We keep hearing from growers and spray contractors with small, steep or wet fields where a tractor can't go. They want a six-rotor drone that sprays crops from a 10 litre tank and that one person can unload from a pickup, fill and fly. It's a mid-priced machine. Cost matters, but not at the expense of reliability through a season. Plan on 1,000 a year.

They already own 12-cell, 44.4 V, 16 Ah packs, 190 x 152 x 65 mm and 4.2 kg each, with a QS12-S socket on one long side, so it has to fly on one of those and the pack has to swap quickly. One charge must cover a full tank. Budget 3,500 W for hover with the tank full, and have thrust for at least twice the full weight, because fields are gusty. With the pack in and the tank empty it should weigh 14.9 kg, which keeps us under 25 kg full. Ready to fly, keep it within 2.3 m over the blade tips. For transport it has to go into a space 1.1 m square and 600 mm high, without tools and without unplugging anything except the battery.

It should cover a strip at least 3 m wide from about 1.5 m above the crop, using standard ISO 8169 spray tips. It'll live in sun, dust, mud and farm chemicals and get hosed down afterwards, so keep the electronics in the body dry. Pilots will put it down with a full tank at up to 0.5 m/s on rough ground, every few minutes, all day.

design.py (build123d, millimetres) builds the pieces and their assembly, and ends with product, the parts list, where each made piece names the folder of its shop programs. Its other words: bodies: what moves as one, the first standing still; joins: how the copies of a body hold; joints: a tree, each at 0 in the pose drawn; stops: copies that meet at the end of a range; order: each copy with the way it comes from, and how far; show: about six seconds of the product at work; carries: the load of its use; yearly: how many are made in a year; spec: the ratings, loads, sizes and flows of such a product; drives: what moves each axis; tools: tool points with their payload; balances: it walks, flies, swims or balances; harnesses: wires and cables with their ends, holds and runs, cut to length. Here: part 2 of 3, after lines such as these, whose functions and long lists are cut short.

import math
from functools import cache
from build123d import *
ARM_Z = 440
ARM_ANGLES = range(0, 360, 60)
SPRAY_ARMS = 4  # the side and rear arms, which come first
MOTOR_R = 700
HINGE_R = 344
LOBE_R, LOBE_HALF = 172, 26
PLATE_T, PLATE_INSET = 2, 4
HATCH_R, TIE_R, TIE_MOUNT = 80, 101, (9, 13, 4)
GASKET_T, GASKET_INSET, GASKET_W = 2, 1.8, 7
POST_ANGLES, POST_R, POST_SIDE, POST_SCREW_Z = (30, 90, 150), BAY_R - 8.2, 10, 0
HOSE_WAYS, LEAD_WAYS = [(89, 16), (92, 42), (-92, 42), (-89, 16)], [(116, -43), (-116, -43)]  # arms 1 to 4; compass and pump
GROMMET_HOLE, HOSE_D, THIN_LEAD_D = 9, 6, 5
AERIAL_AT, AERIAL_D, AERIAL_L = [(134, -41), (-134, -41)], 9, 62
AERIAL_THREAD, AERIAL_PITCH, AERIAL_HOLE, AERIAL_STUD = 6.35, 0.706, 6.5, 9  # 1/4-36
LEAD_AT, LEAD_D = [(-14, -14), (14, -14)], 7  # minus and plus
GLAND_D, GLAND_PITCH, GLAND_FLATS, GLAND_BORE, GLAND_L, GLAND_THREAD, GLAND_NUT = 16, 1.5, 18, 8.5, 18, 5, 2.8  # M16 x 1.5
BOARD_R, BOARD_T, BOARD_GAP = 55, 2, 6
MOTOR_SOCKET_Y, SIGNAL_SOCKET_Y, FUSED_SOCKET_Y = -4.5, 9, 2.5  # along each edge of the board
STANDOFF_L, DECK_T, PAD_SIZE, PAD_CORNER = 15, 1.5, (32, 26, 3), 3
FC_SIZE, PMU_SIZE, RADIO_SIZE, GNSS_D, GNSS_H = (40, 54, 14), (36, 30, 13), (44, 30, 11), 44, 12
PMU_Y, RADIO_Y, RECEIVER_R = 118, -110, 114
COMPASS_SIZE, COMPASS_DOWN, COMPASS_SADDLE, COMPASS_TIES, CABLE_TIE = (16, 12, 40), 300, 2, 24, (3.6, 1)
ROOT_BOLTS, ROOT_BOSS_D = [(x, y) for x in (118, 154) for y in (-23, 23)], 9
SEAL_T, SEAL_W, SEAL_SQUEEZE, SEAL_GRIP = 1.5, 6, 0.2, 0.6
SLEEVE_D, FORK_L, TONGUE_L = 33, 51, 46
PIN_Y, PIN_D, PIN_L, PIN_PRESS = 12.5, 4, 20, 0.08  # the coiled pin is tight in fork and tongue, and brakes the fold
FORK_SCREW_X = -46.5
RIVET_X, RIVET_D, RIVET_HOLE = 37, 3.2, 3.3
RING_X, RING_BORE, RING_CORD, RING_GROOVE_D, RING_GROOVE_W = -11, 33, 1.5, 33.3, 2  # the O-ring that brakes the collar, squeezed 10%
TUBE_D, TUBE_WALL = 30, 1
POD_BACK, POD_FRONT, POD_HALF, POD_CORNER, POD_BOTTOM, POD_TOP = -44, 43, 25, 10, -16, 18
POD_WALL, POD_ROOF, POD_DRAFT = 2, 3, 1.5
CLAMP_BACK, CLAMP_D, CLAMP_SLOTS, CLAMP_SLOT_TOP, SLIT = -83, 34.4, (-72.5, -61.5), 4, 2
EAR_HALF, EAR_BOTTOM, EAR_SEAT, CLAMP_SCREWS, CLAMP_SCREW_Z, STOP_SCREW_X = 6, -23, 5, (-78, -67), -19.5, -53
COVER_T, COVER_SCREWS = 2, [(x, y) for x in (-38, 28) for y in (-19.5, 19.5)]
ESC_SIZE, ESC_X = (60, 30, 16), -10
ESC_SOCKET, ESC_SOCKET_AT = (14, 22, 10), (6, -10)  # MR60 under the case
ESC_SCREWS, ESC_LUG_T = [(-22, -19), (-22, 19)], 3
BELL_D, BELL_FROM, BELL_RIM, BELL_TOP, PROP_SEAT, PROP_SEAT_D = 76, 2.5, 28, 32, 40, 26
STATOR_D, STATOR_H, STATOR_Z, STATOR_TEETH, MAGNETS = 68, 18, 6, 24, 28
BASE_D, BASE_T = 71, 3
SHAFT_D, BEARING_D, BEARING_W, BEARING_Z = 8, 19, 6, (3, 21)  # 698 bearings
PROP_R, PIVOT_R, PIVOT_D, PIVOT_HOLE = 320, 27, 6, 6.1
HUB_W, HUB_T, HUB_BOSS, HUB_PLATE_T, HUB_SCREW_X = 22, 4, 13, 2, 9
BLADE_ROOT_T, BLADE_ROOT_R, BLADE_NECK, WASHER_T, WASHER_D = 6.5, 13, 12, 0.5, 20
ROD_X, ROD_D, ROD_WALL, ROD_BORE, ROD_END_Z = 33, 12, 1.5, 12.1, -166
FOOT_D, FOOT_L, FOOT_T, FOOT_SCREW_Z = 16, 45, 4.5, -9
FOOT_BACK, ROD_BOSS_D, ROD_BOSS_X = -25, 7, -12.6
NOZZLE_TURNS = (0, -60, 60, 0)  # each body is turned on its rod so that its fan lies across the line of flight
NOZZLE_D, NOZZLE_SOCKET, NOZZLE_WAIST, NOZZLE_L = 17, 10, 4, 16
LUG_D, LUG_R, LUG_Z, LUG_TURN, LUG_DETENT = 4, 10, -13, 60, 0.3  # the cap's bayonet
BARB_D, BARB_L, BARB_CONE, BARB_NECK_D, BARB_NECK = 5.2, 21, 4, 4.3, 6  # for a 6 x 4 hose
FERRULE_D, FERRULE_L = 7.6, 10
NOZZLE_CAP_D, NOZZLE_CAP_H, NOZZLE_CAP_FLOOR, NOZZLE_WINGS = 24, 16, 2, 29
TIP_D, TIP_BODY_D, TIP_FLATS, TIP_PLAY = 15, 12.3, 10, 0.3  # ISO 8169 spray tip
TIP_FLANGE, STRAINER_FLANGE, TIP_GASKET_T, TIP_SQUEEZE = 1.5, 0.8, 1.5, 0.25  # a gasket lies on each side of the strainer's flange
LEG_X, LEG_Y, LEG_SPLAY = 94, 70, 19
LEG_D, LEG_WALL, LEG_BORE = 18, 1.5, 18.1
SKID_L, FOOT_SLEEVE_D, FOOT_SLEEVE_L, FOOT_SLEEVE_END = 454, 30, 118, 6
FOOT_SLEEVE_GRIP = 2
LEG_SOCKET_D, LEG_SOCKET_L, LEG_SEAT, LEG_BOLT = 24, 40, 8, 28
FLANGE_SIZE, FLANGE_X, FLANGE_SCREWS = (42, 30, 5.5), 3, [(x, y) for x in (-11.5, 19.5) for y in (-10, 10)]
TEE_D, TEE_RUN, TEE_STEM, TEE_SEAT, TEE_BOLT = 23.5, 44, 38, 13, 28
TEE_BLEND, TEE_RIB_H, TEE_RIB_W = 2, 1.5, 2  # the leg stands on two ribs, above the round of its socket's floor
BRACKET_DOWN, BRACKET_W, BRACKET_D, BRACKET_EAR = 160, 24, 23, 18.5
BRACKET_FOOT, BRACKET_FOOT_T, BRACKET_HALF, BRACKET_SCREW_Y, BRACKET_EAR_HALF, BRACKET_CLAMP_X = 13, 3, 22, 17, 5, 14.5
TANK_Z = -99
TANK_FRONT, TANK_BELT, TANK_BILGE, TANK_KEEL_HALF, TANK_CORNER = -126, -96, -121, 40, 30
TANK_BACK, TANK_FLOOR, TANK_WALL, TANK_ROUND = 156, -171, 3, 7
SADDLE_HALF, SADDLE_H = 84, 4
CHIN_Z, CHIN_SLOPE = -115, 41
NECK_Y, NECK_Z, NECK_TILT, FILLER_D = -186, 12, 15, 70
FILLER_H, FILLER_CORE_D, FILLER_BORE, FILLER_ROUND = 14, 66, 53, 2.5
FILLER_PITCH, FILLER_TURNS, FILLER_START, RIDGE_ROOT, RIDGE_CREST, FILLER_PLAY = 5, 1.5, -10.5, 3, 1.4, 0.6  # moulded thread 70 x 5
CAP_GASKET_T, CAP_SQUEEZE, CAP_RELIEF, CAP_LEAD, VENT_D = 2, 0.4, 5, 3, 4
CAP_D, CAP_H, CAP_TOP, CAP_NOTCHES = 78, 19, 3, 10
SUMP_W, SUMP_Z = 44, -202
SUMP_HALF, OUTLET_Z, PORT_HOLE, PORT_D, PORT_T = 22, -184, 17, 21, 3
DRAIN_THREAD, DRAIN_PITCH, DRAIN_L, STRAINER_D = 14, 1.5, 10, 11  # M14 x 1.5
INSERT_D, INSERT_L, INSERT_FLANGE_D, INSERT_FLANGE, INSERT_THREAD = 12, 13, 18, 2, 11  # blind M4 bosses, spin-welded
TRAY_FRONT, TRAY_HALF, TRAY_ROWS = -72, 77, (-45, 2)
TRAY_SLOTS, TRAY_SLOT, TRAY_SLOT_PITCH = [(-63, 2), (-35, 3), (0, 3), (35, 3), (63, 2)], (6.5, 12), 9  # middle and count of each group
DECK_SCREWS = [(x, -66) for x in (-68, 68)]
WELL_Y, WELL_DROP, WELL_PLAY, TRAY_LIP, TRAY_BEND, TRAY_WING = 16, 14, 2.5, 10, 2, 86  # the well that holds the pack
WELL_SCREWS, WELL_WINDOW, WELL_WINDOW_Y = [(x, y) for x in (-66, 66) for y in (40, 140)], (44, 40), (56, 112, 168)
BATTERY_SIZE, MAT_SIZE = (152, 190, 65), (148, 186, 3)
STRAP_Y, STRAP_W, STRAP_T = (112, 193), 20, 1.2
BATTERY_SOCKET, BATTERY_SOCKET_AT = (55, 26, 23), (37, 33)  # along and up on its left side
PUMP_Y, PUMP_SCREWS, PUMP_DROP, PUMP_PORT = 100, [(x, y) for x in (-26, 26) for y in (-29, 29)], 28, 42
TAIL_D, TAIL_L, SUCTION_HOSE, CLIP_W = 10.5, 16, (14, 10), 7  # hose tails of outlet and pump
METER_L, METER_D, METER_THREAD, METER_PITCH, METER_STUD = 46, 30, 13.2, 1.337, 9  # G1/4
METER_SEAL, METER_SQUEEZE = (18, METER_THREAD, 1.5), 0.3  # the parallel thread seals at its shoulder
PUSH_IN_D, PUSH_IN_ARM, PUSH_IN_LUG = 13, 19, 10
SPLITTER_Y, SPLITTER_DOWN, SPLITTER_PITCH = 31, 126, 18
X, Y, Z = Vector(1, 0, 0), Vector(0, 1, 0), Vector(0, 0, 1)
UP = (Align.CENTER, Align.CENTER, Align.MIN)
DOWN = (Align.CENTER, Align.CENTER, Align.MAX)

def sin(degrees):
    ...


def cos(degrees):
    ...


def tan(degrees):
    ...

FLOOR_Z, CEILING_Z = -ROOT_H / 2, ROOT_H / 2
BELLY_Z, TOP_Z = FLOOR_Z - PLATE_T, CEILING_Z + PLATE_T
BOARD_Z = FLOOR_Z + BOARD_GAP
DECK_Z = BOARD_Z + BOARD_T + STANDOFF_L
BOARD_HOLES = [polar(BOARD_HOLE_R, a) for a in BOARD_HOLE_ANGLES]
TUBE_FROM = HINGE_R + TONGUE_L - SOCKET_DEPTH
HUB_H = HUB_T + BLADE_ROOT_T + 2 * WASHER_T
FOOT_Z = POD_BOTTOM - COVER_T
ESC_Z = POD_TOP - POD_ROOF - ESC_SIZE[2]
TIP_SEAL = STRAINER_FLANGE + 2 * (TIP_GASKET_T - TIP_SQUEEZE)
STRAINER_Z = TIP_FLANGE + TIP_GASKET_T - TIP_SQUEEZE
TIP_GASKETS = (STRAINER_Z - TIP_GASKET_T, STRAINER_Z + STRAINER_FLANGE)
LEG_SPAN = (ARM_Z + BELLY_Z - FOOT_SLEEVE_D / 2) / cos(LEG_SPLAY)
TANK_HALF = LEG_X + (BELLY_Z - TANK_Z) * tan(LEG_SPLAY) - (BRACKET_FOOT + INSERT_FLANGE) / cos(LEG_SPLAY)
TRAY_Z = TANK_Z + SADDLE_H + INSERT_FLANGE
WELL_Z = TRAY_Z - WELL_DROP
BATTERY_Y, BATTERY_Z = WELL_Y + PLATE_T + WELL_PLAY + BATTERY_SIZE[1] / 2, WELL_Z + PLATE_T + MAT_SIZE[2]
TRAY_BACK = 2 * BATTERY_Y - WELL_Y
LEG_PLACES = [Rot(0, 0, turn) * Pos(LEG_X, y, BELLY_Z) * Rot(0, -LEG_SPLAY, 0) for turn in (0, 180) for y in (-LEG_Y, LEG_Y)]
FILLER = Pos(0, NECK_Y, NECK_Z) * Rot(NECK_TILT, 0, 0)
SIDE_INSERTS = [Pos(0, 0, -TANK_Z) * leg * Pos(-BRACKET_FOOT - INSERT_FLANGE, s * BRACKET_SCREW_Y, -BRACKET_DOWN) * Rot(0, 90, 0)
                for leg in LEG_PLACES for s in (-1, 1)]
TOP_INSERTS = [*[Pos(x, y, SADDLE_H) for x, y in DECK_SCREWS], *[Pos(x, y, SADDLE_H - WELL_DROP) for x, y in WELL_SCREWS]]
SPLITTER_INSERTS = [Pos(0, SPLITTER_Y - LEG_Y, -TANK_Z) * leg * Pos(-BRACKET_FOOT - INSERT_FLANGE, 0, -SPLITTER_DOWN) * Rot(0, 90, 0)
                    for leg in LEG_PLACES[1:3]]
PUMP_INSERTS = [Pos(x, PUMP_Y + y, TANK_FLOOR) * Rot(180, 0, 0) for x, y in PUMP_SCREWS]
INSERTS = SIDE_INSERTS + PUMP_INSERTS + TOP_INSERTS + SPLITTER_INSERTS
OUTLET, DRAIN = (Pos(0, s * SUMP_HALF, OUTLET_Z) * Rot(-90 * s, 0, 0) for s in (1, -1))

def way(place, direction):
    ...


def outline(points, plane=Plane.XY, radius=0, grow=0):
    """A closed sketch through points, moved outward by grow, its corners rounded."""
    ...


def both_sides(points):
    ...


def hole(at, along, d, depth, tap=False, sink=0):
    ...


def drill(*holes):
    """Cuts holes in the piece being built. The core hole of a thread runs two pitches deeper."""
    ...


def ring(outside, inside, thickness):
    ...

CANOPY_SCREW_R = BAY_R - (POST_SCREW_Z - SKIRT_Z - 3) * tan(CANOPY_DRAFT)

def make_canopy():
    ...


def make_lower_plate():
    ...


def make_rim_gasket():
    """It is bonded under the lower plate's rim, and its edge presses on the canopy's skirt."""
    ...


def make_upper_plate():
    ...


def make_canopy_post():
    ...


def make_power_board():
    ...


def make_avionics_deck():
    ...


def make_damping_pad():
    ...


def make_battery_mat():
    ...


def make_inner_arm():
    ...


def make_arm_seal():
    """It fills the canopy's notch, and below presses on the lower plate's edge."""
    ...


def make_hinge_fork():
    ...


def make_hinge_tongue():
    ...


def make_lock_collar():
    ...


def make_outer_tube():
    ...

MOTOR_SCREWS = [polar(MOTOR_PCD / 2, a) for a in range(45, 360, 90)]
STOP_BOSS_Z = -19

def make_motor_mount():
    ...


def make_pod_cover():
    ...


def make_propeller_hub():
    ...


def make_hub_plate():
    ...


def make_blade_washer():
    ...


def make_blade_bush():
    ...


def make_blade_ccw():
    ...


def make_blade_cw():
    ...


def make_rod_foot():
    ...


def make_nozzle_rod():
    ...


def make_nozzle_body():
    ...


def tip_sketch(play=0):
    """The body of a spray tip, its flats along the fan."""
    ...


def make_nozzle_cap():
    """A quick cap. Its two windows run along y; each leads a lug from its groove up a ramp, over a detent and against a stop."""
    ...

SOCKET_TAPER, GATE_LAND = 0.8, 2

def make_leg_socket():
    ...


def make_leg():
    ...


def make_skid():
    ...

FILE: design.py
TEE_HOLES = [hole((0, -TEE_D / 2, TEE_BOLT), Y, 3.2, TEE_D + 1), hole((TEE_D / 2, 0, 0), -X, 3.2, TEE_D + 1)]


@cache
def tee_moulding():
    mouth, floor = LEG_BORE / 2 + 0.25, TEE_SEAT - TEE_RIB_H
    with BuildPart() as tee:
        Cylinder(TEE_D / 2, TEE_RUN, rotation=(90, 0, -90))
        Cylinder(TEE_D / 2 - 0.25, TEE_STEM, align=UP, rotation=(0, 0, 90))
        fillet(tee.edges().filter_by(GeomType.BSPLINE), TEE_BLEND)
        revolve(outline([(0, -TEE_RUN / 2), (mouth + 0.5, -TEE_RUN / 2), (mouth, 0.5 - TEE_RUN / 2), (LEG_BORE / 2, 0), (mouth, TEE_RUN / 2 - 0.5),
                         (mouth + 0.5, TEE_RUN / 2), (0, TEE_RUN / 2)]),
                Axis.Y, mode=Mode.SUBTRACT)
        with BuildSketch(Plane.XZ) as socket:
            Polygon((0, floor), (LEG_BORE / 2, floor), (mouth, TEE_STEM - 0.5), (mouth + 0.5, TEE_STEM), (0, TEE_STEM), align=None)
            fillet(socket.vertices().sort_by_distance((LEG_BORE / 2, floor))[0], TEE_RIB_H - 0.2)
        revolve(axis=Axis.Z, mode=Mode.SUBTRACT)
        with Locations((0, 0, TEE_SEAT)):
            with PolarLocations(0, 2, 45, 180):
                Box(LEG_BORE + 1, TEE_RIB_W, TEE_RIB_H + 0.5, align=DOWN)
    return tee.part


def make_skid_tee():
    with BuildPart() as tee:
        add(tee_moulding())
        drill(*TEE_HOLES)
    return tee.part


def make_foot_sleeve():
    with BuildPart() as sleeve:
        Cylinder(FOOT_SLEEVE_D / 2, FOOT_SLEEVE_L, align=UP)
        fillet(sleeve.edges().filter_by(GeomType.CIRCLE), 3)
        drill(hole((0, 0, 0), Z, LEG_D - FOOT_SLEEVE_GRIP, FOOT_SLEEVE_L - FOOT_SLEEVE_END))
    return sleeve.part


BRACKET_HOLES = [*[hole((BRACKET_FOOT_T - BRACKET_FOOT, s * BRACKET_SCREW_Y, 0), -X, 4.5, BRACKET_FOOT_T + 1) for s in (-1, 1)],
                 hole((BRACKET_CLAMP_X, -BRACKET_EAR_HALF, 0), Y, 3.4,
                      BRACKET_EAR_HALF - 0.5), hole((BRACKET_CLAMP_X, BRACKET_EAR_HALF, 0), -Y, 3, BRACKET_EAR_HALF + 0.5, tap=True)]


def bracket_section():
    with BuildSketch() as section:
        Circle(BRACKET_D / 2)
        with Locations((BRACKET_FOOT_T / 2 - BRACKET_FOOT, 0)):
            RectangleRounded(BRACKET_FOOT_T, 2 * BRACKET_HALF, 1)
        with Locations((BRACKET_EAR / 2, 0)):
            RectangleRounded(BRACKET_EAR, 2 * BRACKET_EAR_HALF, 1)
        fillet([v for v in section.vertices() if abs(math.hypot(v.X, v.Y) - BRACKET_D / 2) < 0.01], 0.8)
        Circle(LEG_BORE / 2, mode=Mode.SUBTRACT)
    return section.sketch


def make_tank_bracket():
    with BuildPart() as bracket:
        extrude(bracket_section(), BRACKET_W / 2, both=True)
        Box(BRACKET_EAR + 1, SLIT, BRACKET_W, align=(Align.MIN, Align.CENTER, Align.CENTER), mode=Mode.SUBTRACT)
        drill(*BRACKET_HOLES)
    return bracket.part


# ---------------------------------------------------------------- tank
TANK_HOLES = [hole(place.position, -way(place, Z), d, TANK_WALL + 2)
              for places, d in ((INSERTS, INSERT_D), ([OUTLET, DRAIN], PORT_HOLE), ([FILLER], FILLER_BORE)) for place in places]


def filler_helix(section, radius, start, turns):
    """A section swept along the filler's thread, in half turns."""
    half = Solid.sweep(section.face(), Edge.make_helix(FILLER_PITCH, FILLER_PITCH / 2, radius), is_frenet=True)
    return [Pos(0, 0, start + k * FILLER_PITCH / 2) * Rot(0, 0, 180 * k) * half for k in range(round(2 * turns))]


def filler_ridge(root, crest, start, turns):
    """A moulded thread with a round crest; root and crest are radii."""
    flank = [(crest + t * (root - crest), (RIDGE_CREST + t * (RIDGE_ROOT - RIDGE_CREST)) / 2) for t in (0.2, 1.5)]
    corners = [*flank, *[(r, -z) for r, z in reversed(flank)]]
    with BuildSketch(Plane.XZ) as section:
        with BuildLine():
            Polyline(*corners)
            ThreePointArc(corners[-1], (crest, 0), corners[0])
        make_face()
    return filler_helix(section.sketch, root, start, turns)


@cache
def tank_blocks():
    """The tank's plain shapes, each one corner radius under size: hull with its nose, saddle, keel and sump."""
    r = TANK_ROUND
    belt = TANK_HALF - TANK_BELT * tan(LEG_SPLAY) - r / cos(LEG_SPLAY)
    front, back, step = TANK_FRONT + r, TANK_BACK - r, WELL_Y - INSERT_FLANGE - r
    chin = Plane((0, TANK_FRONT, CHIN_Z), z_dir=(0, sin(CHIN_SLOPE), cos(CHIN_SLOPE))).offset(r)
    with BuildPart() as hull:
        section = [(TANK_KEEL_HALF - 2, TANK_FLOOR + r), (belt, TANK_BILGE + 4), (belt, TANK_BELT), (belt + (TANK_BELT + r) * tan(LEG_SPLAY), -r)]
        extrude(outline(both_sides(section), Plane.XZ), 300, both=True)
        shoulder = belt + 2 - TANK_CORNER
        plan = [(22, NECK_Y + 8), (72, front), (shoulder, front), (belt + 2, front + TANK_CORNER), (belt + 2, back - TANK_CORNER), (shoulder, back)]
        extrude(outline(both_sides(plan)), -200, mode=Mode.INTERSECT)
        split(bisect_by=Plane((0, front - 4, -r), z_dir=(0, -sin(NECK_TILT), cos(NECK_TILT))), keep=Keep.BOTTOM)
        with Locations(FILLER * Pos(0, 0, -FILLER_H - r)):
            Cylinder(FILLER_D / 2 - r, 130, align=DOWN, rotation=(0, 0, 90))
        split(bisect_by=chin, keep=Keep.TOP)
        with Locations((0, step, SADDLE_H - WELL_DROP - r)):  # the roof drops under the battery
            Box(400, 400, 50, align=(Align.CENTER, Align.MIN, Align.MIN), mode=Mode.SUBTRACT)
    with BuildPart() as saddle:
        extrude(outline(both_sides([(SADDLE_HALF - r, front + 8), (SADDLE_HALF - r, step - 8)]), Plane.XY.offset(SADDLE_H - r)), -20)
    with BuildPart() as keel:
        side = [(front + 6, CHIN_Z + 10), (front + 6, CHIN_Z - 29), (front + 60, TANK_FLOOR + r + 6), (front + 60, CHIN_Z + 10)]
        extrude(outline(side, Plane.YZ), FILLER_D / 2 - r, both=True)
    with BuildPart() as sump:
        with Locations((0, 0, SUMP_Z + r)):
            Box(SUMP_W - 2 * r, 2 * (SUMP_HALF - r), 40, align=UP)
    return hull.part, saddle.part, keel.part, sump.part


@cache
def tank_hull():
    with BuildPart() as hull:
        for block in tank_blocks():
            offset(block, TANK_ROUND, mode=Mode.ADD)
    return hull.part


@cache
def tank_form():
    """The tank as its mould shapes it, with the threaded neck."""
    with BuildPart() as neck:
        Cylinder(FILLER_CORE_D / 2, FILLER_H + TANK_ROUND, align=DOWN, rotation=(0, 0, 90))
        fillet(neck.edges().sort_by(Axis.Z)[-1], FILLER_ROUND)
        add(filler_ridge(FILLER_CORE_D / 2, FILLER_D / 2, FILLER_START, FILLER_TURNS))
    with BuildPart() as form:
        add(tank_hull())
        add(FILLER * neck.part)
    return form.part


@cache
def tank_room():
    """The room for the liquid."""
    with BuildPart() as room:
        offset(tank_hull().solid(), -TANK_WALL, mode=Mode.ADD)
        with Locations(FILLER * Pos(0, 0, -TANK_WALL)):
            Cylinder(FILLER_CORE_D / 2 - TANK_WALL, FILLER_H + TANK_ROUND, align=DOWN)
    return room.part


def make_tank():
    with BuildPart() as tank:
        add(tank_form())
        add(tank_room(), mode=Mode.SUBTRACT)
        drill(*TANK_HOLES)
    return tank.part


CAP_CEILING = CAP_GASKET_T - CAP_SQUEEZE
CAP_RIM = CAP_CEILING + CAP_TOP - CAP_H
CAP_BORE, CAP_CORE_D = FILLER_D + 2 * FILLER_PLAY, FILLER_CORE_D + 2 * FILLER_PLAY
CAP_SEAT_D = CAP_BORE + 0.1
CAP_GROOVE_W, RIDGE_SLOPE = FILLER_PITCH - RIDGE_ROOT, (RIDGE_ROOT - RIDGE_CREST) / (FILLER_D - FILLER_CORE_D)
CAP_GROOVE_Z = FILLER_START + (CAP_GROOVE_W - RIDGE_CREST) / 2 + FILLER_PLAY * RIDGE_SLOPE - 0.02


def cap_moulding():
    with BuildPart() as cap:
        with Locations((0, 0, CAP_RIM)):
            Cone(CAP_D / 2, CAP_D / 2 - 0.5, CAP_H, align=UP)
        fillet(cap.edges().sort_by(Axis.Z)[-1], 1.5)
        with Locations((0, 0, CAP_RIM)):
            with PolarLocations(CAP_D / 2 + 3.5, CAP_NOTCHES):
                Cone(5, 5.4, CAP_H, align=UP, mode=Mode.SUBTRACT)
            Cone(CAP_CORE_D / 2, CAP_CORE_D / 2 - 0.22, CAP_H - CAP_TOP, align=UP, rotation=(0, 0, 90), mode=Mode.SUBTRACT)
            Cone(CAP_SEAT_D / 2, CAP_SEAT_D / 2 - CAP_LEAD, CAP_LEAD, align=UP, rotation=(0, 0, 90), mode=Mode.SUBTRACT)
        drill(hole((0, 0, CAP_RIM), Z, VENT_D, CAP_H))
    return cap.part


def make_filler_cap():
    """Its origin lies on the neck's rim, and its thread bears under the neck's."""
    flank = [(CAP_BORE / 2 - depth, CAP_GROOVE_W / 2 + depth * RIDGE_SLOPE) for depth in (0, 3)]
    groove = outline([*flank, *[(r, -z) for r, z in reversed(flank)]], Plane.XZ)
    with BuildPart() as cap:
        add(cap_moulding())
        with Locations((0, 0, CAP_CEILING - CAP_RELIEF)):
            Cylinder(CAP_SEAT_D / 2, CAP_RELIEF, align=UP, mode=Mode.SUBTRACT)
            Cone(CAP_SEAT_D / 2 - CAP_LEAD, CAP_SEAT_D / 2, CAP_LEAD, align=DOWN, mode=Mode.SUBTRACT)
        add(filler_helix(groove, CAP_BORE / 2, CAP_GROOVE_Z - 2 * FILLER_PITCH, FILLER_TURNS + 2), mode=Mode.SUBTRACT)
    return cap.part


def make_cap_gasket():
    return ring(CAP_SEAT_D + 0.7, FILLER_BORE, CAP_GASKET_T)


def deck_sketch(back):
    """The plate's front part, as far back as given."""
    with BuildSketch() as deck:
        Polygon(*both_sides([(TRAY_HALF, TRAY_FRONT), (TRAY_HALF, back)]), align=None)
        fillet(deck.vertices().group_by(Axis.Y)[0], 2)
        for x, count in TRAY_SLOTS:
            with Locations([(x, y) for y in TRAY_ROWS]):
                with GridLocations(TRAY_SLOT_PITCH, 0, count, 1):
                    RectangleRounded(*TRAY_SLOT, 1.5, mode=Mode.SUBTRACT)
        with Locations(DECK_SCREWS):
            Circle(4.5 / 2, mode=Mode.SUBTRACT)
    return deck.sketch


def well_sketch(front, back):
    """The floor of the plate's well, with a wing each side for the straps."""
    wing = STRAP_Y[0] - STRAP_W
    with BuildSketch() as well:
        Polygon(*both_sides([(TRAY_HALF, front), (TRAY_HALF, wing - 15), (TRAY_WING, wing), (TRAY_WING, back)]), align=None)
        with Locations([(s * (WELL_WINDOW[0] / 2 + 6), y) for s in (-1, 1) for y in WELL_WINDOW_Y]):
            RectangleRounded(*WELL_WINDOW, 6, mode=Mode.SUBTRACT)
        with Locations([(s * (BATTERY_SIZE[0] / 2 + 1), y) for s in (-1, 1) for y in STRAP_Y]):
            SlotCenterToCenter(STRAP_W + 1, 3, rotation=90, mode=Mode.SUBTRACT)
        with Locations(WELL_SCREWS):
            Circle(4.5 / 2, mode=Mode.SUBTRACT)
    return well.sketch


def make_battery_plate():
    """The step in front of the well and the lip behind it stop the pack fore and aft."""
    t, floor = PLATE_T, PLATE_T - WELL_DROP
    outer = [(WELL_Y + t, t), (WELL_Y, -WELL_DROP), (TRAY_BACK, -WELL_DROP)]
    inner = [(WELL_Y, 0), (WELL_Y + t, floor), (TRAY_BACK - t, floor)]
    with BuildPart() as plate:
        with BuildSketch(Plane.YZ) as side:
            Polygon((TRAY_FRONT, 0), inner[0], *outer[1:], (TRAY_BACK, floor + TRAY_LIP), (TRAY_BACK - t, floor + TRAY_LIP), inner[2], inner[1],
                    outer[0], (TRAY_FRONT, t), align=None)
            for corners, radius in ((outer, TRAY_BEND + t), (inner, TRAY_BEND)):
                fillet([side.vertices().sort_by_distance(corner)[0] for corner in corners], radius)
        extrude(side.sketch, TRAY_WING, both=True)
        extrude(deck_sketch(WELL_Y) + well_sketch(WELL_Y, TRAY_BACK), 2 * WELL_DROP, both=True, mode=Mode.INTERSECT)
    return plate.part


# ---------------------------------------------------------------- bought units
def make_motor_base():
    with BuildPart() as base:
        low, high = BEARING_Z
        revolve(outline([(BEARING_D / 2, 0), (BASE_D / 2, 0), (BASE_D / 2, BASE_T), (21, BASE_T), (21, STATOR_Z), (12, STATOR_Z), (12, high + BEARING_W),
                         (BEARING_D / 2, high + BEARING_W),
                         (BEARING_D / 2, high), (8, high), (8, low + BEARING_W), (BEARING_D / 2, low + BEARING_W)], Plane.XZ), Axis.Z)
        drill(*[hole(at, Z, 3, STATOR_Z, tap=True) for at in MOTOR_SCREWS])
    return base.part


def make_motor_stator():
    with BuildPart() as stator:
        with BuildSketch():
            Circle(STATOR_D / 2)
            with PolarLocations(STATOR_D / 2, STATOR_TEETH, 180 / STATOR_TEETH):
                Rectangle(6, 1.6, mode=Mode.SUBTRACT)
            Circle(STATOR_D / 2 - 1.5, mode=Mode.SUBTRACT)
            with PolarLocations(27, STATOR_TEETH):
                Rectangle(12, 2.6)
            Circle(22)
            Circle(12, mode=Mode.SUBTRACT)
        extrude(amount=STATOR_H)
        with Locations((0, 0, STATOR_H / 2)):
            with PolarLocations(27.5, STATOR_TEETH):
                Box(8.5, 5.4, STATOR_H + 4)
    return stator.part


def make_motor_bearing():
    return ring(BEARING_D, SHAFT_D, BEARING_W)


def make_motor_bell():
    r, shaft, low, high = BELL_D / 2, SHAFT_D / 2 - 0.02, BEARING_Z[0], BEARING_Z[1] + BEARING_W
    with BuildPart() as bell:
        revolve(outline([(0, 1), (5.5, 1), (5.5, low - 0.05), (shaft, low - 0.05), (shaft, high + 0.05), (5.5, high + 0.05), (5.5, BELL_TOP - 2.5),
                         (r - 7, BELL_TOP - 2.5),
                         (r - 1.6, BELL_RIM - 1), (r - 1.6,
                                                   BELL_FROM), (r, BELL_FROM), (r, BELL_RIM), (r - 8, BELL_TOP), (PROP_SEAT_D / 2 + 2, BELL_TOP),
                         (PROP_SEAT_D / 2, BELL_TOP + 2), (PROP_SEAT_D / 2,
                                                           PROP_SEAT), (shaft, PROP_SEAT), (shaft, PROP_SEAT + 4.5), (shaft - 0.5, PROP_SEAT + 5), (0, PROP_SEAT + 5)], Plane.XZ), Axis.Z)
        with Locations((0, 0, STATOR_Z)):
            with PolarLocations(STATOR_D / 2 + 1.7, MAGNETS):
                Box(2.4, 6, STATOR_H, align=UP)
        with Locations((0, 0, BELL_RIM - 2.6)):
            with PolarLocations(r, 18):
                Box(6, 9, 2.6, mode=Mode.SUBTRACT)
        with BuildSketch(Plane.XY.offset(BELL_TOP)):
            Circle(r - 10)
            Circle(PROP_SEAT_D / 2 + 4, mode=Mode.SUBTRACT)
            with PolarLocations(r / 2, 6):
                Rectangle(r, 6, mode=Mode.SUBTRACT)
        extrude(amount=-3, mode=Mode.SUBTRACT)
        drill(*[hole((s * HUB_SCREW_X, 0, PROP_SEAT), -Z, 3, 7.5, tap=True) for s in (-1, 1)])
    return bell.part


def port(at, out, pins):
    """The mouth of a JST GH socket in the unit being built."""
    with Locations(Plane(at, x_dir=Z.cross(Vector(out)), z_dir=out)):
        Box(1.25 * pins + 1.6, 4.5, 3.2, align=DOWN, mode=Mode.SUBTRACT)


def case(size, ports=(), corner=3):
    with BuildPart() as unit:
        Box(*size, align=UP)
        fillet(unit.edges().filter_by(Axis.Z), corner)
        for socket in ports:
            port(*socket)
    return unit.part


FC_PORTS = {"throttle": ((FC_SIZE[0] / 2, -12, 8), X, 8), "gnss": ((FC_SIZE[0] / 2, 12, 8), X, 5), "flow": ((-FC_SIZE[0] / 2, -12, 8), -X, 3),
            "compass": ((11, -FC_SIZE[1] / 2, 8), -Y, 4), "radio": ((-11, -FC_SIZE[1] / 2, 8), -Y, 3), "power": ((0, FC_SIZE[1] / 2, 8), Y, 4)}
PMU_PORT = ((10, -PMU_SIZE[1] / 2, 8), -Y, 4)
RADIO_PORT = ((0, RADIO_SIZE[1] / 2, 6), Y, 3)
GNSS_PORT = ((-GNSS_D / 2, 0, 5), -X, 5)
PHASE_PORT = (*ESC_SOCKET_AT, -ESC_SOCKET[2] / 2)


def make_motor_controller():
    with BuildPart() as controller:
        add(case(ESC_SIZE, corner=2))
        x, y = ESC_SCREWS[1]
        with BuildSketch():
            with Locations((x - ESC_X, 0)):
                SlotCenterToCenter(2 * y, 6.6, rotation=90)
                with GridLocations(0, 2 * y, 1, 2):
                    Circle(3.4 / 2, mode=Mode.SUBTRACT)
        extrude(amount=ESC_LUG_T)
        with Locations(PHASE_PORT):
            Box(*ESC_SOCKET, align=(Align.MAX, Align.CENTER, Align.CENTER))
            Box(17, 19.4, 8.4, mode=Mode.SUBTRACT)
    return controller.part


def make_flight_controller():
    return case(FC_SIZE, FC_PORTS.values())


def make_power_module():
    return case(PMU_SIZE, [PMU_PORT])


def make_radio_receiver():
    return case(RADIO_SIZE, [RADIO_PORT])


def make_satellite_receiver():
    return case((GNSS_D, GNSS_D, GNSS_H), [GNSS_PORT], 16)


def make_compass():
    with BuildPart() as compass:
        with Locations((0, LEG_D / 2 - COMPASS_SADDLE, 0)):
            Box(*COMPASS_SIZE, align=(Align.CENTER, Align.MIN, Align.CENTER))
        fillet(compass.edges().filter_by(Axis.Z).group_by(Axis.Y)[-1], 3)
        Cylinder(LEG_D / 2, COMPASS_SIZE[2], mode=Mode.SUBTRACT)
    return compass.part


def make_compass_tie():
    width, thickness = CABLE_TIE
    with BuildPart() as tie:
        for grow, mode in ((thickness, Mode.ADD), (0, Mode.SUBTRACT)):
            with BuildSketch() as loop:
                Rectangle(COMPASS_SIZE[0] + 2 * grow, LEG_D / 2 - COMPASS_SADDLE + COMPASS_SIZE[1] + grow, align=(Align.CENTER, Align.MIN))
                fillet(loop.vertices().group_by(Axis.Y)[-1], 3 + grow)
                Circle(LEG_D / 2 + grow)
            extrude(loop.sketch, width / 2, both=True, mode=mode)
    return tie.part


def make_aerial():
    with BuildPart() as aerial:
        revolve(outline([(0, AERIAL_STUD), (AERIAL_THREAD / 2, AERIAL_STUD), (AERIAL_THREAD / 2, 0), (AERIAL_D / 2 + 1, 0), (AERIAL_D / 2 + 1, -12),
                         (AERIAL_D / 2, -14), (AERIAL_D / 2 - 0.5, 2 - AERIAL_L), (2, -AERIAL_L), (0, -AERIAL_L)], Plane.XZ), Axis.Z)
    return aerial.part


def make_tie_mount():
    with BuildPart() as mount:
        Box(*TIE_MOUNT, align=UP)
        chamfer(mount.edges().filter_by(Axis.X).group_by(Axis.Z)[-1], 2.5)
        with Locations((0, 0, 1)):
            Box(CABLE_TIE[0] + 0.6, TIE_MOUNT[1], CABLE_TIE[1] + 0.6, align=UP, mode=Mode.SUBTRACT)
    return mount.part


def make_lead_gland():
    with BuildPart() as gland:
        Cylinder(GLAND_D / 2, GLAND_THREAD, align=UP)
        Cone(GLAND_D / 2 - 1.5, GLAND_D / 2, GLAND_L, align=DOWN)
        for top, height in ((0, 3), (-6, 8)):
            with BuildSketch(Plane.XY.offset(top)):
                RegularPolygon(GLAND_FLATS / 2, 6, major_radius=False)
            extrude(amount=-height)
        Hole(GLAND_BORE / 2)
    return gland.part


BATTERY_MOUTH = (-BATTERY_SIZE[0] / 2 - 1, *BATTERY_SOCKET_AT)


def make_battery():
    with BuildPart() as pack:
        Box(*BATTERY_SIZE, align=UP)
        fillet(pack.edges(), 3)
        with Locations(Plane(BATTERY_MOUTH, x_dir=Y, z_dir=-X)):
            Box(BATTERY_SOCKET[0] + 3, BATTERY_SOCKET[1] + 3, 2, align=DOWN)
            Box(*BATTERY_SOCKET, align=DOWN, mode=Mode.SUBTRACT)
            Box(2, *BATTERY_SOCKET[1:], align=DOWN)
            with GridLocations(BATTERY_SOCKET[0] / 2, 0, 2, 1):
                Cylinder(6, BATTERY_SOCKET[2], align=DOWN)
    return pack.part


def make_battery_strap():
    loop = both_sides([(BATTERY_SIZE[0] / 2, 0), (BATTERY_SIZE[0] / 2, PLATE_T + MAT_SIZE[2] + BATTERY_SIZE[2])])
    with BuildPart() as strap:
        extrude(outline(loop, Plane.XZ, STRAP_T, STRAP_T), STRAP_W / 2, both=True)
        extrude(outline(loop, Plane.XZ), STRAP_W / 2, both=True, mode=Mode.SUBTRACT)
    return strap.part


PUMP_INLET_Z = OUTLET_Z - TANK_FLOOR + INSERT_FLANGE
PUMP_TAIL = -84
HOSE_TAIL = [(TAIL_D / 2, 0), (TAIL_D / 2, TAIL_L - 4), (TAIL_D / 2 + 0.3, TAIL_L - 4), (TAIL_D / 2 - 0.6, TAIL_L)]
PUMP_ROTOR = [(-78, 0), (-78, 3), (-68, 3), (-68, 11), (-34, 11), (-34, 3), (-16, 3), (-16, 0)]


def make_pump_body():
    with BuildPart() as pump:
        with BuildSketch():
            RectangleRounded(64, 70, 5)
            with Locations(PUMP_SCREWS):
                Circle(4.5 / 2, mode=Mode.SUBTRACT)
        extrude(amount=-3)
        for start, length, side, corner in ((PUMP_TAIL, 64, 42, 20), (-20, 40, 48, 8), (20, 19, 26, 3)):  # motor, head, pressure switch
            with BuildSketch(Plane.YZ.offset(start)):
                with Locations((0, -PUMP_DROP)):
                    RectangleRounded(side, side, corner)
            extrude(amount=length)
        Box(56, 20, 10, align=DOWN)
        revolve(outline([(0, 0), (TAIL_D / 2, 0), *[(r, TAIL_L - PUMP_PORT - z) for r, z in HOSE_TAIL[1:]], (0, -PUMP_PORT)],
                        Plane.XY.offset(PUMP_INLET_Z)), Axis((0, 0, PUMP_INLET_Z), Y))
        with Locations(Plane((0, 0, -PUMP_DROP), z_dir=Y)):
            Cylinder(9, PUMP_PORT, align=UP)
        drill(hole((0, -PUMP_PORT, PUMP_INLET_Z), Y, 7.5, PUMP_PORT), hole((0, PUMP_PORT, -PUMP_DROP), -Y, 8, PUMP_PORT),
              hole((0, PUMP_PORT, -PUMP_DROP), -Y, METER_THREAD, METER_STUD + 1))
        drill(hole((-3, 0, -PUMP_DROP), X, 36, 14), hole((-17, 0, -PUMP_DROP), X, 26, 10), hole((-12, 0, -PUMP_DROP), -Z, 2, 30))
        revolve(outline([(x + math.copysign(0.1, x + 50), r and r + (0.5 if r > 3 else 0.03)) for x, r in PUMP_ROTOR], Plane.XY.offset(-PUMP_DROP)),
                Axis((0, 0, -PUMP_DROP), X), mode=Mode.SUBTRACT)
    return pump.part


def make_pump_rotor():
    with BuildPart() as rotor:
        revolve(outline(PUMP_ROTOR), Axis.X)
        with Locations(Plane((PUMP_ROTOR[-1][0], 1.5, 0), z_dir=X)):  # eccentric
            Cylinder(9.5, 7, align=UP)
    return rotor.part


def make_hose_splitter():
    """A Y union: its inlet points along x, its two outlets the other way."""
    half, height = SPLITTER_PITCH / 2, PUSH_IN_D + 1
    with BuildPart() as union:
        extrude(outline([(-6, -half - 6.5), (10, -half - 6.5), (14, -7), (14, 7), (10, half + 6.5), (-6, half + 6.5)], radius=2), height / 2, both=True)
        with Locations(Plane.YZ):
            Cylinder(PUSH_IN_D / 2, PUSH_IN_ARM + 7, align=UP)
            with GridLocations(SPLITTER_PITCH, 0, 2, 1):
                Cylinder(PUSH_IN_D / 2 - 0.5, PUSH_IN_ARM - 5, align=DOWN)
        drill(hole((7, -half, 0), Y, 5, SPLITTER_PITCH), hole((7, 0, 0), X, 4.6, PUSH_IN_ARM), hole((0, 0, -height / 2), Z, 4.3, height),
              *[hole((9, s * half, 0), -X, 4, PUSH_IN_ARM + 4) for s in (-1, 1)])
    return union.part


def make_flow_meter():
    with BuildPart() as meter:
        with Locations(Plane((0, 0, 0), z_dir=Y)):
            Cylinder(METER_THREAD / 2, METER_STUD, align=DOWN)
            Cylinder(9, METER_L, align=UP)
        with Locations((0, METER_L / 2 - 4, 0)):
            Cylinder(METER_D / 2, 22)
        drill(hole((0, -METER_STUD, 0), Y, 6, METER_L + METER_STUD), hole((0, METER_L, 0), -Y, 8, 15))
    return meter.part


def make_pump_tee():
    with BuildPart() as tee:
        Cylinder(PUSH_IN_D / 2 + 0.5, 2 * PUSH_IN_ARM, rotation=(0, 90, 0))
        with Locations(Plane.XZ):
            Cylinder(6, PUSH_IN_LUG, align=UP)
            Cylinder(4, PUSH_IN_LUG + 14, align=UP)
        drill(hole((-PUSH_IN_ARM, 0, 0), X, 5, 2 * PUSH_IN_ARM), hole((0, 0, 0), -Y, 6, 30))
    return tee.part


OUTLET_L = PORT_T + TAIL_L
SUCTION_L = PUMP_Y - PUMP_PORT + TAIL_L - SUMP_HALF - PORT_T
DRAIN_SEAL = (DRAIN_THREAD + 6, DRAIN_THREAD, 1.5)
DRAIN_SEAT = PORT_T + 0.8 * DRAIN_SEAL[2]


def make_tank_outlet():
    with BuildPart() as outlet:
        revolve(outline([(3.75, -1), (STRAINER_D / 2 + 0.1, -1), (STRAINER_D / 2 + 0.1, -6), (STRAINER_D / 2 + 1, -7), (PORT_HOLE / 2, -7),
                         (PORT_HOLE / 2, 0), (PORT_D / 2, 0), (PORT_D / 2, PORT_T), *[(r, PORT_T + z) for r, z in HOSE_TAIL], (3.75, OUTLET_L)],
                        Plane.XZ), Axis.Z)
    return outlet.part


def make_suction_hose():
    return ring(*SUCTION_HOSE, SUCTION_L)


def make_hose_clip():  # as closed
    with BuildPart() as clip:
        Cylinder(SUCTION_HOSE[0] / 2 + 0.4, CLIP_W)
        with Locations((SUCTION_HOSE[0] / 2 + 1, 0)):
            Box(4, 5, CLIP_W)
            Box(2.8, 3.8, CLIP_W, mode=Mode.SUBTRACT)
        Hole(SUCTION_HOSE[0] / 2 - 0.2)
    return clip.part


def make_drain_boss():
    with BuildPart() as boss:
        Cylinder(PORT_D / 2, PORT_T, align=UP)
        Cylinder(PORT_HOLE / 2, DRAIN_L - PORT_T, align=DOWN)
        Hole(DRAIN_THREAD / 2)
    return boss.part


def make_drain_plug():
    """Its strainer reaches across the sump into the outlet."""
    length = DRAIN_SEAT + 2 * SUMP_HALF - 2
    with BuildPart() as plug:
        Cylinder(PORT_D / 2 - 0.5, 2.5, align=UP)
        Box(PORT_D - 3, 3, 8, align=UP)
        Cylinder(DRAIN_THREAD / 2, DRAIN_L + 1, align=DOWN)
        Cylinder(STRAINER_D / 2, length, align=DOWN)
        drill(hole((0, 0, -length), Z, STRAINER_D - 2.5, length - DRAIN_L - 2))
        with Locations((0, 0, -DRAIN_SEAT - SUMP_HALF)):
            Box(STRAINER_D, 6.5, 24, mode=Mode.SUBTRACT)
    return plug.part


def make_tank_insert():
    with BuildPart() as insert:
        Cylinder(INSERT_FLANGE_D / 2, INSERT_FLANGE, align=UP)
        Cylinder(INSERT_D / 2, INSERT_L, align=DOWN)
        drill(hole((0, 0, INSERT_FLANGE), -Z, 4, INSERT_THREAD))
    return insert.part

def make_cap_vent():
    with BuildPart() as vent:
        r = VENT_D / 2 + 0.2
        revolve(outline([(0.5, 1), (r - 0.3, 1), (r + 0.5, 0), (r, 0), (r, -CAP_TOP), (5, -CAP_TOP), (3, -CAP_TOP - 4), (0.5, -CAP_TOP - 4)],
                        Plane.XZ), Axis.Z)
    return vent.part


def make_nozzle_strainer():
    with BuildPart() as strainer:
        revolve(outline([(1.5, 0), (TIP_D / 2, 0), (TIP_D / 2, STRAINER_FLANGE), (4.8, STRAINER_FLANGE), (4.8, 13), (1.5, 13)], Plane.XZ), Axis.Z)
    return strainer.part


def make_nozzle_gasket():
    return ring(TIP_D, 10, TIP_GASKET_T)


def make_fan_tip():
    with BuildPart() as tip:
        revolve(outline([(0, TIP_FLANGE), (TIP_D / 2, TIP_FLANGE), (TIP_D / 2, 0), (4.5, 0), (4.5, -5), (3, -9), (0, -9)], Plane.XZ), Axis.Z)
        extrude(tip_sketch(), -5)
        revolve(outline([(0, TIP_FLANGE), (2, TIP_FLANGE), (2, -4), (0.6, -6), (0.6, -9), (0, -9)], Plane.XZ), Axis.Z, mode=Mode.SUBTRACT)
        extrude(outline([(0, -6.5), (-1.2, -9.5), (1.2, -9.5)], Plane.YZ), 6, both=True, mode=Mode.SUBTRACT)
    return tip.part


def make_hose_ferrule():
    with BuildPart() as ferrule:
        Cylinder(FERRULE_D / 2, FERRULE_L)
        Hole(BARB_NECK_D / 2)
        drill(*[hole(Z * s * BARB_NECK / 2, Z * s, BARB_D + 0.3, FERRULE_L) for s in (-1, 1)])
    return ferrule.part


def grommet(d):
    r, bore, lip = GROMMET_HOLE / 2, d / 2, 1.5
    with BuildPart() as rubber:
        revolve(outline([(bore, -lip), (r + 2, -lip), (r + 2, 0), (r, 0), (r, PLATE_T), (r + 2, PLATE_T), (r + 2, PLATE_T + lip),
                         (bore, PLATE_T + lip)], Plane.XZ), Axis.Z)
    return rubber.part


# ---------------------------------------------------------------- standard parts
def screw(d, length, head, key, shank=()):
    """A socket screw. head: its outline as (radius, z), from the shank up to the top."""
    top = head[-1][1]
    with BuildPart() as part:
        revolve(outline([(0, -length), (0.38 * d, -length), (d / 2, 0.12 * d - length), *shank, *head, (0, top)], Plane.XZ), Axis.Z)
        with BuildSketch(Plane.XY.offset(top)):
            RegularPolygon(key / 2, 6, major_radius=False)
        extrude(amount=-0.4 * d, mode=Mode.SUBTRACT)
    return part.part


@cache
def button_screw(d, length):  # ISO 7380
    return screw(d, length, [(d / 2, 0), (0.95 * d, 0), (0.95 * d, 0.08 * d), (0.85 * d, 0.26 * d), (0.68 * d, 0.43 * d), (0.45 * d, 0.55 * d)],
                 d / 2 + 0.5)


@cache
def cap_screw(length, d=3):  # ISO 4762
    head = 0.75 * d + 0.5
    return screw(d, length, [(d / 2, 0), (head, 0), (head, 0.9 * d), (0.9 * head, d)], d / 2 + 1)


def make_motor_screw():  # ISO 10642 M3
    return screw(3, 8, [(1.5, -1.86), (3.36, 0)], 2)


def make_tube_rivet():  # ISO 15977, as set
    r, grip = RIVET_HOLE / 2, (SLEEVE_D - TUBE_D) / 2 + TUBE_WALL
    with BuildPart() as rivet:
        revolve(outline([(0.9, 1), (2, 0.9), (RIVET_D, 0.3), (RIVET_D, 0), (r, 0), (r, -grip - 0.1), (r + 0.6, -grip - 0.6), (r, -grip - 2.2),
                         (0.9, -grip - 2.2)], Plane.XZ), Axis.Z)
    return rivet.part


def make_collar_ring():  # as stretched on its groove
    with BuildPart() as o_ring:
        Torus((RING_GROOVE_D + RING_CORD) / 2, RING_CORD / 2)
    return o_ring.part


def make_tray_screw():  # in the well its flat head beds in the battery's mat
    return screw(4, 10, [(2, 0), (4, 0), (4, 0.9), (3.7, 1.2)], 2)


PIVOT_SHOULDER, PIVOT_L = 12, 20.5


def make_pivot_screw():
    return screw(5, PIVOT_L, [(PIVOT_D / 2, 0), (5.5, 0), (5.5, 1.6), (5, 2)], 3, [(2.5, -PIVOT_SHOULDER), (PIVOT_D / 2, -PIVOT_SHOULDER)])


def hexagon(d, across, height, collar=0):
    with BuildPart() as nut:
        with BuildSketch():
            RegularPolygon(across / 2, 6, major_radius=False)
        extrude(amount=height)
        if collar:
            with Locations((0, 0, height)):
                Cone(0.47 * across, 0.4 * across, collar, align=UP)
        Hole(d / 2)
    return nut.part


def make_hinge_pin():
    with BuildPart() as pin:
        Cylinder((PIN_D + PIN_PRESS) / 2, PIN_L, align=UP)
        chamfer(pin.edges().filter_by(GeomType.CIRCLE), 0.4)
        Hole(PIN_D / 4)
    return pin.part


# ---------------------------------------------------------------- places
BODY = Pos(0, 0, ARM_Z)
FLIP = Rot(180, 0, 0)
FROM_X, FROM_MINUS_X, FROM_Y, FROM_MINUS_Y = Rot(0, 90, 0), Rot(0, -90, 0), Rot(-90, 0, 0), Rot(90, 0, 0)
ARMS = [BODY * Rot(0, 0, a) for a in ARM_ANGLES]
HINGES = [arm * Pos(HINGE_R, 0, 0) for arm in ARMS]
PODS = [arm * Pos(MOTOR_R, 0, 0) for arm in ARMS]
MOTORS = [pod * Pos(0, 0, POD_TOP) for pod in PODS]
HUBS = [motor * Rot(0, 0, 90) * Pos(0, 0, PROP_SEAT) for motor in MOTORS]
PIVOTS = [hub * Rot(0, 0, turn) * Pos(PIVOT_R, 0, 0) for hub in HUBS for turn in (0, 180)]
BLADES = [pivot * Pos(0, 0, HUB_T + WASHER_T + BLADE_ROOT_T / 2) for pivot in PIVOTS]
FEET = [pod * Pos(ROD_X, 0, FOOT_Z) for pod in PODS[:SPRAY_ARMS]]
RODS = [pod * Pos(ROD_X, 0, ROD_END_Z) for pod in PODS[:SPRAY_ARMS]]
NOZZLES = [rod * Rot(0, 0, turn) for rod, turn in zip(RODS, NOZZLE_TURNS)]
TIPS = [nozzle * Pos(0, 0, -NOZZLE_L - TIP_SEAL - TIP_FLANGE) for nozzle in NOZZLES]
POSTS = [BODY * Rot(0, 0, a) * Pos(POST_R, 0, 0) for a in POST_ANGLES]
LEGS = [BODY * leg for leg in LEG_PLACES]
TEES = [leg * Pos(0, 0, -LEG_SPAN) for leg in LEGS]
SKIDS = [tee * Pos(0, LEG_Y, 0) for tee in TEES[::2]]
BRACKETS = [leg * Pos(0, 0, -BRACKET_DOWN) for leg in LEGS]
SOCKET_FLAT = LEG_SOCKET_D / 2 - SOCKET_TAPER * (LEG_BOLT - 3) / LEG_SOCKET_L
CROSS_BOLTS = [*[(leg * Pos(0, 0, -LEG_BOLT), SOCKET_FLAT) for leg in LEGS], *[(tee * Pos(0, 0, TEE_BOLT), TEE_D / 2 - 0.25) for tee in TEES],
               *[(tee * Rot(0, 0, -90), TEE_D / 2) for tee in TEES]]
TANK = BODY * Pos(0, 0, TANK_Z)
CAP = TANK * FILLER
PUMP = TANK * Pos(0, PUMP_Y, TANK_FLOOR - INSERT_FLANGE)
PUMP_OUTLET = PUMP * Pos(0, PUMP_PORT, -PUMP_DROP)
METER = PUMP_OUTLET * Pos(0, METER_SEAL[2] - METER_SQUEEZE, 0)
PUMP_TEE = METER * Pos(0, METER_L + PUSH_IN_LUG, 0)
SPLITTERS = [TANK * place * Pos(0, 0, INSERT_FLANGE + (PUSH_IN_D + 1) / 2) for place in SPLITTER_INSERTS]
GLANDS, AERIALS = ([BODY * Pos(x, y, BELLY_Z) for x, y in places] for places in (LEAD_AT, AERIAL_AT))
COMPASS = LEGS[0] * Pos(0, 0, -COMPASS_DOWN)
BATTERY = BODY * Pos(0, BATTERY_Y, BATTERY_Z)
FC = BODY * Pos(0, 0, DECK_Z + DECK_T + PAD_SIZE[2])
PMU = BODY * Pos(0, PMU_Y, FLOOR_Z)
GNSS = BODY * Rot(0, 0, 30) * Pos(RECEIVER_R, 0, TOP_Z)
RADIO = BODY * Pos(0, RADIO_Y, FLOOR_Z)


def copies(piece, places):
    return [place * piece for place in places]


if __name__ == "__main__":
    locknut = hexagon(3, 5.5, 2.4, 1.6)
    standoff = hexagon(3, 5.5, STANDOFF_L)
    assembly = Compound(children=[
        BODY * Pos(0, 0, BELLY_Z) * make_lower_plate(),  # Lower plate-1
        BODY * Pos(0, 0, CEILING_Z) * make_upper_plate(),  # Upper plate-1
        BODY * make_canopy(),  # Canopy-1
        *copies(make_canopy_post(), POSTS),  # Canopy post
        *[post * side * Pos(0, 0, TOP_Z) * button_screw(3, 8) for side in (FLIP, Rot()) for post in POSTS],  # Post screw
        *[post * Pos(CANOPY_SCREW_R - POST_R, 0, POST_SCREW_Z) * FROM_X * button_screw(3, 12) for post in POSTS],  # Canopy screw
        BODY * Pos(0, 0, BELLY_Z - GASKET_T) * make_rim_gasket(),  # Rim gasket-1
        *copies(grommet(HOSE_D), [BODY * Pos(x, y, BELLY_Z) for x, y in HOSE_WAYS]),  # Hose grommet
        *copies(grommet(THIN_LEAD_D), [BODY * Pos(x, y, BELLY_Z) for x, y in LEAD_WAYS]),  # Lead grommet
        *copies(make_lead_gland(), GLANDS),  # Lead gland
        *copies(hexagon(GLAND_D, GLAND_FLATS + 1, GLAND_NUT), [gland * Pos(0, 0, PLATE_T) for gland in GLANDS]),  # Gland nut
        *copies(make_aerial(), AERIALS),  # Aerial
        *copies(hexagon(AERIAL_THREAD, 8, 2), [aerial * Pos(0, 0, PLATE_T) for aerial in AERIALS]),  # Aerial nut
        *copies(make_tie_mount(), [arm * Pos(TIE_R, MOTOR_SOCKET_Y, FLOOR_Z) for arm in ARMS]),  # Tie mount
        BODY * Pos(0, 0, BOARD_Z) * make_power_board(),  # Power board-1
        *copies(ring(6, 3.2, BOARD_GAP), [BODY * Pos(x, y, FLOOR_Z) for x, y in BOARD_HOLES]),  # Board spacer
        *[BODY * Pos(x, y, BELLY_Z) * FLIP * button_screw(3, 16) for x, y in BOARD_HOLES],  # Board screw
        *[BODY * Pos(x, y, BOARD_Z + BOARD_T) * standoff for x, y in BOARD_HOLES],  # Standoff
        *[BODY * Pos(x, y, DECK_Z + DECK_T) * button_screw(3, 8) for x, y in BOARD_HOLES],  # Standoff screw
        *copies(make_hose_splitter(), SPLITTERS),  # Hose splitter
        *[splitter * Pos(0, 0, (PUSH_IN_D + 1) / 2) * button_screw(4, 20) for splitter in SPLITTERS],  # Splitter screw
        BODY * Pos(0, 0, DECK_Z) * make_avionics_deck(),  # Avionics deck-1
        BODY * Pos(0, 0, DECK_Z + DECK_T) * make_damping_pad(),  # Damping pad-1
        FC * make_flight_controller(),  # Flight controller-1
        PMU * make_power_module(),  # Power module-1
        GNSS * make_satellite_receiver(),  # Satellite receiver-1
        RADIO * make_radio_receiver(),  # Radio receiver-1
        COMPASS * make_compass(),  # Compass-1
        *copies(make_compass_tie(), [COMPASS * Pos(0, 0, s * COMPASS_TIES / 2) for s in (-1, 1)]),  # Compass tie
        *copies(make_inner_arm(), ARMS),  # Inner arm
        *[arm * side * Pos(x, y, TOP_Z) * button_screw(4, 10) for side in (FLIP, Rot()) for arm in ARMS for x, y in ROOT_BOLTS],  # Root screw
        *copies(make_arm_seal(), [arm * Pos(LOBE_R - PLATE_INSET - SEAL_SQUEEZE, 0, 0) for arm in ARMS]),  # Arm seal
        *copies(make_hinge_fork(), HINGES),  # Hinge fork
        *[hinge * FLIP * Pos(FORK_SCREW_X, 0, SLEEVE_D / 2) * cap_screw(5) for hinge in HINGES],  # Fork screw
        *copies(make_lock_collar(), HINGES),  # Lock collar
        *copies(make_hinge_tongue(), HINGES),  # Hinge tongue
        *copies(make_hinge_pin(), [hinge * Pos(0, PIN_Y, -PIN_L / 2) for hinge in HINGES]),  # Hinge pin
        *copies(make_collar_ring(), [hinge * Pos(RING_X, 0, 0) * FROM_X for hinge in HINGES]),  # Collar ring
        *copies(make_tube_rivet(), [hinge * Pos(RIVET_X, -SLEEVE_D / 2, 0) * FROM_MINUS_Y for hinge in HINGES]),  # Tube rivet
        *copies(make_outer_tube(), [arm * Pos(TUBE_FROM, 0, 0) * FROM_X for arm in ARMS]),  # Outer tube
        *copies(make_motor_mount(), PODS),  # Motor mount
        *[pod * Pos(x, -EAR_SEAT, CLAMP_SCREW_Z) * FROM_MINUS_Y * cap_screw(10) for pod in PODS for x in CLAMP_SCREWS],  # Clamp screw
        *[pod * Pos(STOP_SCREW_X, 0, STOP_BOSS_Z) * FLIP * button_screw(3, 5) for pod in PODS],  # Stop screw
        *copies(make_motor_base(), MOTORS),  # Motor base
        *copies(make_motor_stator(), [motor * Pos(0, 0, STATOR_Z) for motor in MOTORS]),  # Motor stator
        *copies(make_motor_bearing(), [motor * Pos(0, 0, z) for motor in MOTORS for z in BEARING_Z]),  # Motor bearing
        *copies(make_motor_bell(), [motor * Rot(0, 0, 90) for motor in MOTORS]),  # Motor bell
        *copies(make_motor_screw(), [motor * Pos(x, y, 0.09 - POD_ROOF) * FLIP for motor in MOTORS for x, y in MOTOR_SCREWS]),  # Motor screw
        *copies(make_motor_controller(), [pod * Pos(ESC_X, 0, ESC_Z) for pod in PODS]),  # Motor controller
        *[pod * Pos(x, y, ESC_Z) * FLIP * button_screw(3, 8) for pod in PODS for x, y in ESC_SCREWS],  # Controller screw
        *copies(make_pod_cover(), [pod * Pos(0, 0, FOOT_Z) for pod in PODS]),  # Pod cover
        *[pod * Pos(x, y, FOOT_Z - FOOT_T * (x > 0 and k < SPRAY_ARMS)) * FLIP * button_screw(3, 12) for k, pod in enumerate(PODS) for x, y in COVER_SCREWS],  # Cover screw
        *copies(make_propeller_hub(), HUBS),  # Propeller hub
        *copies(make_hub_plate(), [hub * Pos(0, 0, HUB_H) for hub in HUBS]),  # Hub plate
        *[hub * Pos(s * HUB_SCREW_X, 0, HUB_H + HUB_PLATE_T) * cap_screw(20) for hub in HUBS for s in (-1, 1)],  # Hub screw
        *copies(make_blade_ccw(), [blade for k, blade in enumerate(BLADES) if k % 4 < 2]),  # Blade CCW
        *copies(make_blade_cw(), [blade for k, blade in enumerate(BLADES) if k % 4 > 1]),  # Blade CW
        *copies(make_blade_bush(), BLADES),  # Blade bush
        *copies(make_blade_washer(), [pivot * Pos(0, 0, z) for pivot in PIVOTS for z in (HUB_T, HUB_H - WASHER_T)]),  # Blade washer
        *copies(make_pivot_screw(), [pivot * Pos(0, 0, HUB_H + HUB_PLATE_T) for pivot in PIVOTS]),  # Pivot screw
        *copies(hexagon(5, 8, 4.7, 1.5), [pivot * FLIP for pivot in PIVOTS]),  # Pivot nut
        *copies(make_rod_foot(), FEET),  # Rod foot
        *copies(make_nozzle_rod(), RODS),  # Nozzle rod
        *[foot * Pos(ROD_BOSS_X, 0, FOOT_SCREW_Z) * FROM_MINUS_X * button_screw(3, 8) for foot in FEET],  # Rod screw
        *[nozzle * Pos(ROD_BOSS_X, 0, NOZZLE_SOCKET / 2) * FROM_MINUS_X * button_screw(3, 8) for nozzle in NOZZLES],  # Rod screw
        *copies(make_nozzle_body(), NOZZLES),  # Nozzle body
        *copies(make_hose_ferrule(), [nozzle * Pos(0, 0, BARB_L - BARB_CONE - BARB_NECK / 2) for nozzle in NOZZLES]),  # Hose ferrule
        *copies(make_nozzle_strainer(), [tip * Pos(0, 0, STRAINER_Z) for tip in TIPS]),  # Nozzle strainer
        *copies(make_nozzle_gasket(), [tip * Pos(0, 0, z) for tip in TIPS for z in TIP_GASKETS]),  # Nozzle gasket
        *copies(make_fan_tip(), TIPS),  # Fan tip
        *copies(make_nozzle_cap(), [tip * Pos(0, 0, -NOZZLE_CAP_FLOOR) * Rot(0, 0, LUG_TURN / 2) for tip in TIPS]),  # Nozzle cap
        *copies(make_leg_socket(), LEGS),  # Leg socket
        *[leg * Rot(0, LEG_SPLAY, 0) * Pos(x, y, PLATE_T) * cap_screw(8, 4) for leg in LEGS for x, y in FLANGE_SCREWS],  # Flange screw
        *copies(make_leg(), [tee * Pos(0, 0, TEE_SEAT) for tee in TEES]),  # Leg
        *[place * FROM_Y * Pos(0, 0, half) * cap_screw(30) for place, half in CROSS_BOLTS],  # Leg bolt
        *[place * FROM_MINUS_Y * Pos(0, 0, half) * locknut for place, half in CROSS_BOLTS],  # Locknut
        *copies(make_skid_tee(), TEES),  # Skid tee
        *copies(make_skid(), [skid * FROM_MINUS_Y * Pos(0, 0, -SKID_L / 2) for skid in SKIDS]),  # Skid
        *copies(make_foot_sleeve(), [skid * end * Pos(0, 0, SKID_L / 2 + FOOT_SLEEVE_END - FOOT_SLEEVE_L) for skid in SKIDS for end in (FROM_MINUS_Y, FROM_Y)]),  # Foot sleeve
        *copies(make_tank_bracket(), BRACKETS),  # Tank bracket
        *[bracket * Pos(BRACKET_CLAMP_X, -BRACKET_EAR_HALF, 0) * FROM_MINUS_Y * cap_screw(10) for bracket in BRACKETS],  # Clamp screw
        TANK * make_tank(),  # Tank-1
        *copies(make_tank_insert(), [TANK * place for place in INSERTS]),  # Tank insert
        *[TANK * place * Pos(0, 0, INSERT_FLANGE + BRACKET_FOOT_T) * button_screw(4, 12) for place in SIDE_INSERTS + PUMP_INSERTS],  # Tank screw
        *copies(make_tray_screw(), [TANK * place * Pos(0, 0, INSERT_FLANGE + PLATE_T) for place in TOP_INSERTS]),  # Tray screw
        CAP * make_filler_cap(),  # Filler cap-1
        CAP * Pos(0, 0, -CAP_SQUEEZE) * make_cap_gasket(),  # Cap gasket-1
        CAP * Pos(0, 0, CAP_CEILING + CAP_TOP) * make_cap_vent(),  # Cap vent-1
        TANK * OUTLET * make_tank_outlet(),  # Tank outlet-1
        TANK * OUTLET * Pos(0, 0, PORT_T) * make_suction_hose(),  # Suction hose-1
        *copies(make_hose_clip(), [TANK * OUTLET * Pos(0, 0, PORT_T + z) for z in (CLIP_W - 1, SUCTION_L - CLIP_W + 1)]),  # Hose clip
        TANK * DRAIN * make_drain_boss(),  # Drain boss-1
        TANK * DRAIN * Pos(0, 0, PORT_T) * ring(*DRAIN_SEAL),  # Drain seal-1
        TANK * DRAIN * Pos(0, 0, DRAIN_SEAT) * make_drain_plug(),  # Drain plug-1
        PUMP * make_pump_body(),  # Pump body-1
        PUMP * Pos(0, 0, -PUMP_DROP) * make_pump_rotor(),  # Pump rotor-1
        PUMP_OUTLET * FROM_Y * ring(*METER_SEAL),  # Meter seal-1
        METER * make_flow_meter(),  # Flow meter-1
        PUMP_TEE * make_pump_tee(),  # Pump tee-1
        BODY * Pos(0, 0, TRAY_Z) * make_battery_plate(),  # Battery plate-1
        BODY * Pos(0, BATTERY_Y, WELL_Z + PLATE_T) * make_battery_mat(),  # Battery mat-1
        BATTERY * make_battery(),  # Battery-1
        *copies(make_battery_strap(), [BODY * Pos(0, y, WELL_Z) for y in STRAP_Y]),  # Battery strap
    ])


# ---------------------------------------------------------------- pieces
def name(piece, k=0):
    return f"{piece}-{k + 1}"


def names(piece, count, first=0):
    return [name(piece, first + k) for k in range(count)]


def thread(male, d, pitch, start, end):
    return {"male": male, "d": d, "pitch": pitch, "from": list(start), "to": list(end)}
